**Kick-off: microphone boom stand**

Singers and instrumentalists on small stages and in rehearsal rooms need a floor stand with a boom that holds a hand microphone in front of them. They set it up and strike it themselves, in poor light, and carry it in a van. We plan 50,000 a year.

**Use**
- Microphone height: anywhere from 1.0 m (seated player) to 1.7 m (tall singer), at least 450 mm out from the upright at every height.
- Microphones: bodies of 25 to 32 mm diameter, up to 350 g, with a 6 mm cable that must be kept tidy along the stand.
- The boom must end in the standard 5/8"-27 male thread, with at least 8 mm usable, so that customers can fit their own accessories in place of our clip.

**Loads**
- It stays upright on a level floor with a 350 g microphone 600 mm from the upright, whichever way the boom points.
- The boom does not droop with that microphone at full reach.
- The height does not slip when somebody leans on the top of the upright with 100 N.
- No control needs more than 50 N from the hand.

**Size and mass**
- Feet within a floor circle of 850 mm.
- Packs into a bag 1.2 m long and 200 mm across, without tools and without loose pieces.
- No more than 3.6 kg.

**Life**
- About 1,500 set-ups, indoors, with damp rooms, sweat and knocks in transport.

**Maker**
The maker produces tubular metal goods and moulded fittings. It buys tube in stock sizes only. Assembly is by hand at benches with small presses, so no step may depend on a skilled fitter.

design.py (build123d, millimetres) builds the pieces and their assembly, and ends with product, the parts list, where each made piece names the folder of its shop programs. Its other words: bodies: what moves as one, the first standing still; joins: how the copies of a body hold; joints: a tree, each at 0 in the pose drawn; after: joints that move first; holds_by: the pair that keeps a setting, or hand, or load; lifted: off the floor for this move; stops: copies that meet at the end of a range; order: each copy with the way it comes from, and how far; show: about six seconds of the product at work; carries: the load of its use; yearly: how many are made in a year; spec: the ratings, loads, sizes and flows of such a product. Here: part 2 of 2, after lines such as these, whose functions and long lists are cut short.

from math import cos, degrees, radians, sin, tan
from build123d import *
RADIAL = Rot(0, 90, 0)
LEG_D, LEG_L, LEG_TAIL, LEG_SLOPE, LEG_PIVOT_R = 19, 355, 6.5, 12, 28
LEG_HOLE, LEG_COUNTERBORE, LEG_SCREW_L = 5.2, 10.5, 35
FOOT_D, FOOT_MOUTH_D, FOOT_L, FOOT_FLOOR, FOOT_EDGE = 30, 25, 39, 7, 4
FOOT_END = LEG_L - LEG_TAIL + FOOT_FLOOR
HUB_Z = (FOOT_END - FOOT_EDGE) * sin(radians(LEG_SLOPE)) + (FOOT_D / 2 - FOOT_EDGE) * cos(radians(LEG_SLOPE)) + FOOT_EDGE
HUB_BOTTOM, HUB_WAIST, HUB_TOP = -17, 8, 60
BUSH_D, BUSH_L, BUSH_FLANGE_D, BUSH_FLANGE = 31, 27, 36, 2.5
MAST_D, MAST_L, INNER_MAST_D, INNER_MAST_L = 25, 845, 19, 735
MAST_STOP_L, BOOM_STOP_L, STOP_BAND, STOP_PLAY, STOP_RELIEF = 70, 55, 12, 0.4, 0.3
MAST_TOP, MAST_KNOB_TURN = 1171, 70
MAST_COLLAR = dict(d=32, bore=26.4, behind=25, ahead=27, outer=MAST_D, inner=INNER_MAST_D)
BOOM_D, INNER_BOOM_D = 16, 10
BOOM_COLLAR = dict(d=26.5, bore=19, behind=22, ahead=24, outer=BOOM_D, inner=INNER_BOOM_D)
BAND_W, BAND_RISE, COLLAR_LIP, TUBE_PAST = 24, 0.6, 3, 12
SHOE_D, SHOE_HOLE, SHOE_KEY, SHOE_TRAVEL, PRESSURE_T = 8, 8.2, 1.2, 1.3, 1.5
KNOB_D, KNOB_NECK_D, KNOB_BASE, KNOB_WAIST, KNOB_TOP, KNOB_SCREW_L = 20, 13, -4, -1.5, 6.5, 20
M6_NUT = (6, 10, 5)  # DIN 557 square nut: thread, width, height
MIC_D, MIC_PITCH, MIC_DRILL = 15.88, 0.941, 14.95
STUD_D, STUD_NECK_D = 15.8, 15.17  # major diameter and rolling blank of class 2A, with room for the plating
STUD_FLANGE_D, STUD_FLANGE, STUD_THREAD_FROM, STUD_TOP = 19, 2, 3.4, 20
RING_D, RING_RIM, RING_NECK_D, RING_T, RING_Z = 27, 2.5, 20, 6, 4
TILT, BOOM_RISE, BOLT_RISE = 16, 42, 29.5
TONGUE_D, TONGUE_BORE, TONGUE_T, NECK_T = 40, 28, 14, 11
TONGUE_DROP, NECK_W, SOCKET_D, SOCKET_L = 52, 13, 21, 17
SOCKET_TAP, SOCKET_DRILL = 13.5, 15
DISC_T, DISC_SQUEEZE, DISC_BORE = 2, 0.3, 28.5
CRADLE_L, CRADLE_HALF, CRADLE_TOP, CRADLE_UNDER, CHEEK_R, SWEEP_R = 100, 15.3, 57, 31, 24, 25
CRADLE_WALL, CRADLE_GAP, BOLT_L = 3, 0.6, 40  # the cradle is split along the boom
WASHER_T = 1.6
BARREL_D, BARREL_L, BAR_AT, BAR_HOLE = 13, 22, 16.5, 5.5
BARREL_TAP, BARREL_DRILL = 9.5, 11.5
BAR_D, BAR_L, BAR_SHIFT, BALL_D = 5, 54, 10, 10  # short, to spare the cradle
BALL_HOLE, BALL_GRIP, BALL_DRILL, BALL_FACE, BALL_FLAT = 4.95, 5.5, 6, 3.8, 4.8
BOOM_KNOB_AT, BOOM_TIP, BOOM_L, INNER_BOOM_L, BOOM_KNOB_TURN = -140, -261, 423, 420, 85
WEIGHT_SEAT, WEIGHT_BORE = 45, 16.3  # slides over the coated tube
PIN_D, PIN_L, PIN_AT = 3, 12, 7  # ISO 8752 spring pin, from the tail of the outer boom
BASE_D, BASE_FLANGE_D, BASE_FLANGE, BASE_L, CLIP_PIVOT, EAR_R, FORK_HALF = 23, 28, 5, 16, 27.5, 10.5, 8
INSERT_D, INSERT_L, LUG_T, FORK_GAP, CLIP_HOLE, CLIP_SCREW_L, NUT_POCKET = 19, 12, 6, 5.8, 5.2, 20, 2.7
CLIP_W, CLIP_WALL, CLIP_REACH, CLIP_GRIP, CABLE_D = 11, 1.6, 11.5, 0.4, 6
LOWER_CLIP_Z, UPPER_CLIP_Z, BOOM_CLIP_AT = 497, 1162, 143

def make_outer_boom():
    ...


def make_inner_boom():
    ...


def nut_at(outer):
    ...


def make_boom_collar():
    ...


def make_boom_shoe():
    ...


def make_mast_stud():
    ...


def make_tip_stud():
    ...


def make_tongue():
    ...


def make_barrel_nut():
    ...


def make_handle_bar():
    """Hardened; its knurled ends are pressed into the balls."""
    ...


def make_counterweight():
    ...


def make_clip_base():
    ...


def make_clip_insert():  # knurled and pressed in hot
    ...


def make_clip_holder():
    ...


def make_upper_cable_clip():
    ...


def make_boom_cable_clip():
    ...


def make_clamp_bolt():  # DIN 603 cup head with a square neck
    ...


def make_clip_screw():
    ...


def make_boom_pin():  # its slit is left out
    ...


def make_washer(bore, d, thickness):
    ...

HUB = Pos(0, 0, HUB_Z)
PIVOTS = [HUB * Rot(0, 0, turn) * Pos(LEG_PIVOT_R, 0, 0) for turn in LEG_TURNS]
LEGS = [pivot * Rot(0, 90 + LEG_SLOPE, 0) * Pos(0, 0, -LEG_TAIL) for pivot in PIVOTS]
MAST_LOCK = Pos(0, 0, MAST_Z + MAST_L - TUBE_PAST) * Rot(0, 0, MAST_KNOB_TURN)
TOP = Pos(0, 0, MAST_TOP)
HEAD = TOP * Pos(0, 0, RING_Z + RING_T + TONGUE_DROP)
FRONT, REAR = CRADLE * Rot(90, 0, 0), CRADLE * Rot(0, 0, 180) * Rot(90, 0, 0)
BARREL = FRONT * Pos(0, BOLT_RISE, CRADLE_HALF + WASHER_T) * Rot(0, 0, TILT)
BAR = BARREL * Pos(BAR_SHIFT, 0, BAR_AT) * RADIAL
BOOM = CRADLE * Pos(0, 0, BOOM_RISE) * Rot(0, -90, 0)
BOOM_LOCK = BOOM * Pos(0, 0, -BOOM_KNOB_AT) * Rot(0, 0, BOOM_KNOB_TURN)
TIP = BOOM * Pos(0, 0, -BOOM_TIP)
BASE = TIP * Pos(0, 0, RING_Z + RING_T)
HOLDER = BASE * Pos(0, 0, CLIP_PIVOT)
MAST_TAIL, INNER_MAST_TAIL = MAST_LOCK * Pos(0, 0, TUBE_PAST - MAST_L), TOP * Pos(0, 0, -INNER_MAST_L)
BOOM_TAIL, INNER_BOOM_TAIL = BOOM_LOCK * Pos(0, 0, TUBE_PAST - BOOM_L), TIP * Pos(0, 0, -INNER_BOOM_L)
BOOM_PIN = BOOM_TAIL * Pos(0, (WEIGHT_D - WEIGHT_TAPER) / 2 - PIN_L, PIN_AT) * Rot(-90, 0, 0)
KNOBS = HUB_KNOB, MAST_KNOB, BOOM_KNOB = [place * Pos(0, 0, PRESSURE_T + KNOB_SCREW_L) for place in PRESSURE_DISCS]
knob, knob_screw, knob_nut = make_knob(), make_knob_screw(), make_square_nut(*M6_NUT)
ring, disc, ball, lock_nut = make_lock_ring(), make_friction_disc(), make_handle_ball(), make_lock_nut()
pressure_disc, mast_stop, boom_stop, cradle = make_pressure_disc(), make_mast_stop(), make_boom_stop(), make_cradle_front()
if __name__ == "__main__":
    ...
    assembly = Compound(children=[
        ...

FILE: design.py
        *[INNER_MAST_TAIL * Rot(0, 0, turn) * mast_stop for turn in (0, 180)],  # Mast stop
        Pos(0, 0, UPPER_CLIP_Z) * Rot(0, 0, 180) * make_upper_cable_clip(),  # Upper cable clip-1
        TOP * make_mast_stud(),  # Mast stud-1
        *[place * Pos(0, 0, RING_Z) * ring for place in (TOP, TIP)],  # Lock ring

        HEAD * make_tongue(),  # Tongue-1
        *[place * Pos(0, 0, TONGUE_T / 2 - DISC_SQUEEZE / 2) * disc for place in (FRONT, REAR)],  # Friction disc
        FRONT * cradle,  # Cradle front-1
        REAR * cradle,  # Cradle rear-1
        REAR * Pos(0, BOLT_RISE, CRADLE_HALF) * make_clamp_bolt(),  # Clamp bolt-1
        FRONT * Pos(0, BOLT_RISE, CRADLE_HALF) * make_washer(6.4, 12, WASHER_T),  # Washer-1
        BARREL * make_barrel_nut(),  # Barrel nut-1
        BAR * make_handle_bar(),  # Handle bar-1
        *[BAR * Rot(flip, 0, 0) * Pos(0, 0, BAR_L / 2 - BALL_GRIP) * ball for flip in (0, 180)],  # Handle ball
        BOOM_TAIL * make_outer_boom(),  # Outer boom-1
        BOOM_TAIL * Pos(0, 0, WEIGHT_SEAT) * Rot(180, 0, 90) * make_counterweight(),  # Counterweight-1
        BOOM_PIN * make_boom_pin(),  # Boom pin-1
        BOOM * Pos(0, 0, -BOOM_CLIP_AT) * Rot(0, 0, BOOM_KNOB_TURN) * make_boom_cable_clip(),  # Boom cable clip-1
        BOOM_LOCK * make_boom_collar(),  # Boom collar-1
        BOOM_LOCK * RADIAL * make_boom_shoe(),  # Boom shoe-1
        BOOM_LOCK * RADIAL * Pos(0, 0, nut_at(BOOM_D)) * knob_nut,  # Knob nut-3
        INNER_BOOM_TAIL * make_inner_boom(),  # Inner boom-1
        *[INNER_BOOM_TAIL * Rot(0, 0, turn) * boom_stop for turn in (0, 180)],  # Boom stop
        TIP * make_tip_stud(),  # Tip stud-1
        BASE * make_clip_base(),  # Clip base-1
        BASE * make_clip_insert(),  # Clip insert-1
        HOLDER * make_clip_holder(),  # Clip holder-1
        HOLDER * Pos(0, -FORK_HALF, 0) * Rot(90, 0, 0) * make_clip_screw(),  # Clip screw-1
        HOLDER * Pos(0, FORK_HALF - NUT_POCKET, 0) * Rot(-90, 0, 0) * lock_nut,  # Lock nut-4
    ])


def at(place, *point):
    return [round(v, 3) for v in (place * Pos(*point or (0, 0, 0))).position]


def way(place, *direction):
    return [round(v, 5) for v in (place * Pos(*direction)).position - place.position]


def made(name, material, finish, **more):
    return {name: {"folder": name.lower().replace(" ", "_"), "material": material, "finish": finish, **more}}


def thread(male, d, pitch, start, end):
    return [{"male": male, "d": d, "pitch": pitch, "from": [0, 0, start], "to": [0, 0, end]}]


def put(names, place=Pos(), direction=(0, 0, 1), travel=40):
    return {"put": names.split(", "), "from": way(place, *direction), "travel": travel}


def group(name, first, *steps):
    return {"group": name, "steps": [{"put": [first]}, *steps]}


def clip_joint(name, on, tube, place, travel):
    return {"name": name, "type": "turn-slide", "on": on, "moves": name, "at": at(place), "axis": way(place, 0, 0, 1), "range": travel,
            "holds_by": [name.capitalize() + "-1", tube]}


def knob_joint(name, on, place, turns):
    return {"name": name, "type": "screw", "on": on, "moves": name, "at": at(place), "axis": way(place, 0, 0, 1), "pitch": 1, "range": [0, 360 * turns], "comes_out": True}


STEEL, NYLON, ACETAL, TURNING, HEADING = "structural steel S355", "PA6-GF30", "acetal (POM)", "free-cutting steel 11SMnPb30", "cold-heading steel C10C"
BLACK, SATIN, PLASTIC, BLACK_CHROME = "#151517 paint", "#2c2c2f paint", "#262628 plastic", "black chrome"
LOCK_Z = at(MAST_LOCK)[2]
# The cable clips slide on their tubes. Hub, mast and boom run on until the clip is pinched against collar, lock ring or counterweight.
LOWER_CLIP = [HUB_Z + HUB_TOP + BUSH_FLANGE + CLIP_W / 2 - LOWER_CLIP_Z, LOCK_Z - MAST_COLLAR["behind"] - CLIP_W / 2 - LOWER_CLIP_Z]
UPPER_CLIP = [LOCK_Z + MAST_COLLAR["ahead"] + CLIP_W / 2 - UPPER_CLIP_Z, MAST_TOP + RING_Z - CLIP_W / 2 - UPPER_CLIP_Z]
BOOM_CLIP = [BOOM_CLIP_AT + CLIP_W / 2 - (BOOM_KNOB_AT - TUBE_PAST + BOOM_L - WEIGHT_SEAT), BOOM_CLIP_AT - CLIP_W / 2 - CRADLE_L / 2]
STOW = LOWER_CLIP[1] - LOWER_CLIP[0]
STOWING = {"hub knob": 180, "lower cable clip.slide": LOWER_CLIP[1]}
HEIGHT = [UPPER_CLIP[0] - UPPER_CLIP[1], LOCK_Z - SHOE_D / 2 - (MAST_TOP - INNER_MAST_L + MAST_STOP_L)]
REACH = [BOOM_TIP - BOOM_KNOB_AT + BOOM_COLLAR["ahead"], BOOM_TIP + INNER_BOOM_L - BOOM_STOP_L - BOOM_KNOB_AT - SHOE_D / 2]
SHIFT = [BOOM_KNOB_AT + BOOM_COLLAR["behind"] + CRADLE_L / 2, BOOM_CLIP[1] - BOOM_CLIP[0]]
BAR_TRAVEL = BAR_L / 2 - BALL_GRIP - BARREL_D / 2
FOLD = 90 - LEG_SLOPE + degrees((LEG_PIVOT_R - (FOOT_D + MAST_D) / 2) / FOOT_END)  # the foot lies on the stowed mast
CLIP_TILT = [-26, 152]

product = {
    "name": "Tripod microphone stand with telescoping boom",
    "yearly": 50000,
    "pieces": {
        **made("Hub", "zinc", SATIN),
        **made("Hub bush", ACETAL, "#e8761e plastic"),
        **made("Hub shoe", NYLON, PLASTIC),
        **made("Pressure disc", "steel DC01", "zinc steel"),
        **made("Leg", STEEL, BLACK),
        **made("Leg root", NYLON, PLASTIC),
        **made("Foot", "rubber EPDM", "black rubber"),
        **made("Outer mast", STEEL, BLACK, set=True),
        **made("Inner mast", STEEL, BLACK, set=True),
        **made("Mast foot", "PA6", PLASTIC),
        **made("Mast stop", ACETAL, PLASTIC),
        **made("Mast collar", NYLON, PLASTIC, set=True),
        **made("Mast shoe", NYLON, PLASTIC),
        **made("Knob", NYLON, PLASTIC),
        **made("Mast stud", HEADING, "nickel", threads=thread(True, STUD_D, MIC_PITCH, STUD_THREAD_FROM, STUD_TOP)),
        **made("Tip stud", HEADING, "nickel", threads=thread(True, STUD_D, MIC_PITCH, STUD_THREAD_FROM, STUD_TOP)),
        **made("Lock ring", "aluminium 6061-T6", "aluminium", threads=thread(False, MIC_D, MIC_PITCH, 0, RING_T)),
        **made("Tongue", "zinc", BLACK, threads=thread(False, MIC_D, MIC_PITCH, -TONGUE_DROP, SOCKET_TAP - TONGUE_DROP)),
        **made("Friction disc", "rubber NR", "black rubber"),
        **made("Cradle front", "aluminium A380", SATIN),
        **made("Cradle rear", "aluminium A380", SATIN, folder="cradle_front"),
        **made("Barrel nut", TURNING, BLACK_CHROME, threads=thread(False, 6, 1, 0, BARREL_TAP)),
        **made("Handle bar", "bolt steel 23MnB4", BLACK_CHROME),
        **made("Handle ball", TURNING, BLACK_CHROME),
        **made("Outer boom", STEEL, BLACK),
        **made("Inner boom", STEEL, BLACK, set=True),
        **made("Boom collar", NYLON, PLASTIC, set=True),
        **made("Boom shoe", NYLON, PLASTIC),
        **made("Boom stop", ACETAL, PLASTIC),
        **made("Counterweight", "zinc", SATIN),
        **made("Clip base", NYLON, PLASTIC),
        **made("Clip insert", "brass C360", "brass", threads=thread(False, MIC_D, MIC_PITCH, 0, INSERT_L)),
        **made("Clip holder", "TPU", PLASTIC),  # a hard grade: Shore 95 A, modulus 50 MPa
        **made("Lower cable clip", ACETAL, PLASTIC, flexible=True),
        **made("Upper cable clip", ACETAL, PLASTIC, flexible=True),
        **made("Boom cable clip", ACETAL, PLASTIC, flexible=True),
        "Leg screw": {"bought": f"ISO4762 M5x{LEG_SCREW_L}", "finish": "blackened steel"},
        "Leg washer": {"bought": "disc spring DIN 2093 A10, 10 x 5.2 x 0.5", "material": "spring steel", "finish": "blackened steel"},
        "Lock nut": {"bought": "ISO7040 M5"},  # keeps the leg screws and the clip screw from turning back
        "Boom pin": {"bought": f"spring pin ISO 8752 {PIN_D}x{PIN_L}", "material": "spring steel", "finish": "blackened steel"},
        "Knob nut": {"bought": "square nut DIN 557 M6", "material": "steel", "finish": "zinc steel", "grams": 2.8, "threads": thread(False, 6, 1, 0, M6_NUT[2])},
        "Knob screw": {"bought": f"ISO4017 M6x{KNOB_SCREW_L}"},
        "Clamp bolt": {"bought": f"cup square bolt DIN 603 M6x{BOLT_L}", "material": "steel", "finish": "blackened steel", "threads": thread(True, 6, 1, 18 - BOLT_L, -BOLT_L)},
        "Washer": {"bought": "ISO7089 M6"},
        "Clip screw": {"bought": f"ISO7045 M5x{CLIP_SCREW_L}", "finish": "nickel"},
    },
    "bodies": {  # tongue, clip and lock rings unscrew from their studs; here they stay jammed
        "hub": ["Hub-1"],
        "hub knob": ["Knob-1", "Knob screw-1"],
        **{f"leg {n}": [f"Leg-{n}", f"Leg root-{n}", f"Foot-{n}"] for n in (1, 2, 3)},
        "mast": ["Outer mast-1", "Mast foot-1", "Mast collar-1", "Mast shoe-1", "Pressure disc-2", "Knob nut-2"],
        "mast knob": ["Knob-2", "Knob screw-2"],
        "inner mast": ["Inner mast-1", "Mast stop-1", "Mast stop-2", "Mast stud-1", "Lock ring-1", "Tongue-1"],
        "cradle": ["Cradle front-1", "Cradle rear-1", "Friction disc-1", "Friction disc-2", "Clamp bolt-1", "Washer-1"],
        "handle": ["Barrel nut-1"],
        "bar": ["Handle bar-1", "Handle ball-1", "Handle ball-2"],
        "boom": ["Outer boom-1", "Counterweight-1", "Boom pin-1", "Boom collar-1", "Boom shoe-1", "Pressure disc-3", "Knob nut-3"],
        "boom knob": ["Knob-3", "Knob screw-3"],
        "inner boom": ["Inner boom-1", "Boom stop-1", "Boom stop-2", "Tip stud-1", "Lock ring-2", "Clip base-1", "Clip insert-1", "Clip screw-1", "Lock nut-4"],
        "holder": ["Clip holder-1"],
        **{f"{which} cable clip".lower(): [f"{which} cable clip-1"] for which in ("Lower", "Upper", "Boom")},
    },

    "joins": [
        *[[f"Foot-{n}", f"Leg-{n}", "press"] for n in (1, 2, 3)],  # the rubber is stretched over the tube
        *[[f"Handle ball-{n}", "Handle bar-1", "press"] for n in (1, 2)],
        *[[f"{a}-1", f"{b}-1", "press"] for a, b in (
            ("Mast collar", "Outer mast"), ("Boom collar", "Outer boom"), ("Clip insert", "Clip base"), ("Boom pin", "Outer boom"), ("Boom pin", "Counterweight"))],
        ["Inner mast-1", "Mast stud-1", "crimp"], ["Inner boom-1", "Tip stud-1", "crimp"],
        ["Outer mast-1", "Mast foot-1", "stake"], ["Mast collar-1", "Knob nut-2", "stake"], ["Boom collar-1", "Knob nut-3", "stake"],
        ["Hub bush-1", "Hub-1", "snap"],
        *[[f"Knob-{n}", f"Knob screw-{n}", "overmould"] for n in (1, 2, 3)],
    ],

    "joints": [
        knob_joint("hub knob", "hub", HUB_KNOB, 8),
        {"name": "stow", "type": "turn-slide", "on": "hub", "moves": "mast", "at": at(HUB), "axis": [0, 0, -1], "range": [0, STOW],
         "after": STOWING, "holds_by": ["Hub shoe-1", "Outer mast-1"], "lifted": True},
        *[{"name": f"fold {n}", "type": "hinge", "on": "hub", "moves": f"leg {n}", "at": at(place), "axis": way(place, 0, 1, 0), "range": [0, FOLD],
           "after": {**STOWING, "stow.slide": STOW}, "holds_by": ["Hub-1", f"Leg root-{n}"], "lifted": True} for n, place in enumerate(PIVOTS, 1)],
        knob_joint("mast knob", "mast", MAST_KNOB, 8),
        {"name": "height", "type": "turn-slide", "on": "mast", "moves": "inner mast", "at": at(MAST_LOCK), "axis": [0, 0, 1], "range": HEIGHT,
         "after": {"mast knob": 180, "upper cable clip.slide": UPPER_CLIP[1]}, "holds_by": ["Mast shoe-1", "Inner mast-1"]},
        {"name": "tilt", "type": "hinge", "on": "inner mast", "moves": "cradle", "at": at(HEAD), "axis": [0, 1, 0], "range": [-90 - TILT, 90 - TILT],
         "after": {"handle": 180}, "holds_by": ["Friction disc-1", "Tongue-1"]},
        knob_joint("handle", "cradle", BARREL, 8),
        {"name": "bar", "type": "turn-slide", "on": "handle", "moves": "bar", "at": at(BAR), "axis": [1, 0, 0], "range": [-BAR_TRAVEL - BAR_SHIFT, BAR_TRAVEL - BAR_SHIFT], "holds_by": "hand"},
        {"name": "shift", "type": "turn-slide", "on": "cradle", "moves": "boom", "at": at(BOOM), "axis": way(BOOM, 0, 0, 1), "range": SHIFT,
         "after": {"handle": 180, "boom cable clip.slide": BOOM_CLIP[0]}, "holds_by": ["Cradle front-1", "Outer boom-1"]},
        knob_joint("boom knob", "boom", BOOM_KNOB, 8),
        {"name": "reach", "type": "turn-slide", "on": "boom", "moves": "inner boom", "at": at(BOOM_LOCK), "axis": way(BOOM, 0, 0, 1), "range": REACH,
         "after": {"boom knob": 180}, "holds_by": ["Boom shoe-1", "Inner boom-1"]},
        {"name": "aim", "type": "hinge", "on": "inner boom", "moves": "holder", "at": at(HOLDER), "axis": [0, -1, 0], "range": CLIP_TILT, "holds_by": ["Clip base-1", "Clip holder-1"]},
        clip_joint("lower cable clip", "mast", "Outer mast-1", HUB, LOWER_CLIP),
        clip_joint("upper cable clip", "inner mast", "Inner mast-1", TOP, UPPER_CLIP),
        clip_joint("boom cable clip", "boom", "Outer boom-1", BOOM, BOOM_CLIP),
    ],
    "stops": [
        *[{"joint": f"fold {n}", "at": 0, "between": [f"Leg-{n}", "Hub-1"]} for n in (1, 2, 3)],
        *[{"joint": f"fold {n}", "at": FOLD, "between": [f"Foot-{n}", "Outer mast-1"]} for n in (1, 2, 3)],
        *[{"joint": f"{clip} cable clip.slide".lower(), "at": end, "between": [f"{clip} cable clip-1", f"{other}-1"]} for clip, ends, *others in (
            ("Lower", LOWER_CLIP, "Hub bush", "Mast collar"), ("Upper", UPPER_CLIP, "Mast collar", "Lock ring"), ("Boom", BOOM_CLIP, "Counterweight", "Cradle rear"))
          for end, other in zip(ends, others)],
        *[{"joint": joint, "at": value, "between": [f"{a}-1", f"{b}-1"]} for joint, value, a, b in (
            ("stow.slide", 0, "Mast foot", "Hub"), ("stow.slide", STOW, "Lower cable clip", "Hub bush"),
            ("height.slide", HEIGHT[0], "Upper cable clip", "Mast collar"), ("height.slide", HEIGHT[1], "Mast stop", "Mast shoe"),
            ("tilt", -90 - TILT, "Cradle front", "Tongue"), ("tilt", 90 - TILT, "Cradle front", "Tongue"),
            ("shift.slide", SHIFT[0], "Boom collar", "Cradle front"), ("shift.slide", SHIFT[1], "Boom cable clip", "Cradle rear"),
            ("reach.slide", REACH[0], "Tip stud", "Boom collar"), ("reach.slide", REACH[1], "Boom stop", "Boom shoe"))],
        *[{"joint": "aim", "at": end, "between": ["Clip holder-1", "Clip base-1"]} for end in CLIP_TILT],
        {"joint": "bar.slide", "at": -BAR_TRAVEL - BAR_SHIFT, "between": ["Handle ball-1", "Barrel nut-1"]},
        {"joint": "bar.slide", "at": BAR_TRAVEL - BAR_SHIFT, "between": ["Handle ball-2", "Barrel nut-1"]},
    ],
    "order": [
        *[group(f"knob {n}", f"Knob screw-{n}", put(f"Knob-{n}", place)) for n, place in enumerate(KNOBS, 1)],  # moulded round its screw, not pushed on
        {"put": ["Hub-1"]},
        *[step for n, (pivot, place) in enumerate(zip(PIVOTS, LEGS), 1) for step in (
            group(f"leg {n}", f"Leg-{n}", put(f"Leg root-{n}", place, (0, 0, -1)), put(f"Foot-{n}", place)),
            put(f"@leg {n}", pivot, (0, 0, -1)), put(f"Lock nut-{n}", pivot, (0, 0, -1)),
            group(f"leg screw {n}", f"Leg screw-{n}", put(f"Leg washer-{n}", pivot, (0, -1, 0))), put(f"@leg screw {n}", pivot, (0, 1, 0), 60))],
        put("Knob nut-1"),
        group("mast", "Outer mast-1", put("Hub bush-1", travel=MAST_L), put("Hub shoe-1", HUB_KNOB), put("Pressure disc-1", HUB_KNOB)),
        put("@mast", travel=120), put("Mast foot-1", direction=(0, 0, -1)), put("@knob 1", HUB_KNOB),
        group("inner mast", "Mast stud-1", put("Inner mast-1", direction=(0, 0, -1)), put("Mast collar-1", direction=(0, 0, -1), travel=INNER_MAST_L),
              put("Mast stop-1", direction=(0, 1, 0)), put("Mast stop-2", direction=(0, -1, 0))),
        put("@inner mast", travel=INNER_MAST_L), put("Mast shoe-1", MAST_KNOB), put("Pressure disc-2", MAST_KNOB),
        put("Knob nut-2", direction=(0, 0, -1)), put("@knob 2", MAST_KNOB),
        put("Lock ring-1"), put("Tongue-1"),
        group("inner boom", "Tip stud-1", put("Inner boom-1", BOOM, (0, 0, -1)), put("Boom collar-1", BOOM, (0, 0, -1), INNER_BOOM_L),
              put("Boom stop-1", BOOM, (0, 1, 0)), put("Boom stop-2", BOOM, (0, -1, 0))),
        group("boom", "Outer boom-1", put("Counterweight-1", BOOM, (0, 0, -1), 60), put("Boom pin-1", BOOM_PIN), put("@inner boom", BOOM, travel=INNER_BOOM_L),
              put("Boom shoe-1", BOOM_KNOB), put("Pressure disc-3", BOOM_KNOB), put("Knob nut-3", BOOM, (0, 0, -1)), put("@knob 3", BOOM_KNOB)),
        put("Friction disc-2", REAR), put("Cradle rear-1", REAR), put("Clamp bolt-1", REAR, travel=50), put("@boom", FRONT, travel=60),
        put("Friction disc-1", FRONT), put("Cradle front-1", FRONT), put("Washer-1", FRONT),
        group("handle", "Barrel nut-1", put("Handle bar-1", BAR, travel=BAR_L), put("Handle ball-1", BAR), put("Handle ball-2", BAR, (0, 0, -1))),
        put("@handle", FRONT), put("Lock ring-2", BOOM),
        group("clip", "Clip base-1", put("Clip insert-1", BOOM, (0, 0, -1)), put("Clip holder-1", BOOM), put("Lock nut-4", REAR), put("Clip screw-1", FRONT)),
        put("@clip", BOOM),
        put("Lower cable clip-1", direction=(1, 0, 0)), put("Upper cable clip-1", direction=(-1, 0, 0)), put("Boom cable clip-1", BOOM_KNOB),
    ],
    "show": [
        {"move": {"mast knob": 180, "boom knob": 180, "handle": 180}, "seconds": 0.7},
        {"move": {"height.slide": 250}, "seconds": 1.2},
        {"move": {"tilt": 25, "reach.slide": 200, "aim": 45}, "seconds": 1.4},
        {"move": {"tilt": -20, "height.slide": -100}, "seconds": 1.2},
        {"move": {"tilt": 0, "height.slide": 0, "reach.slide": 0, "aim": 0}, "seconds": 1.2},
        {"move": {"mast knob": 0, "boom knob": 0, "handle": 0}, "seconds": 0.6},
    ],
    "carries": [{"on": ["Clip holder-1"], "newtons": 3.5}],
    "spec": {"grams": 3200, "mates": [["Tip stud-1", "5/8-27"]],
             "loads": [{"on": "Tongue-1", "newtons": 100, "way": [0, 0, -1]}, {"joint": "tilt", "newton_metres": 4}, {"joint": "handle", "newtons": 50}]},
}
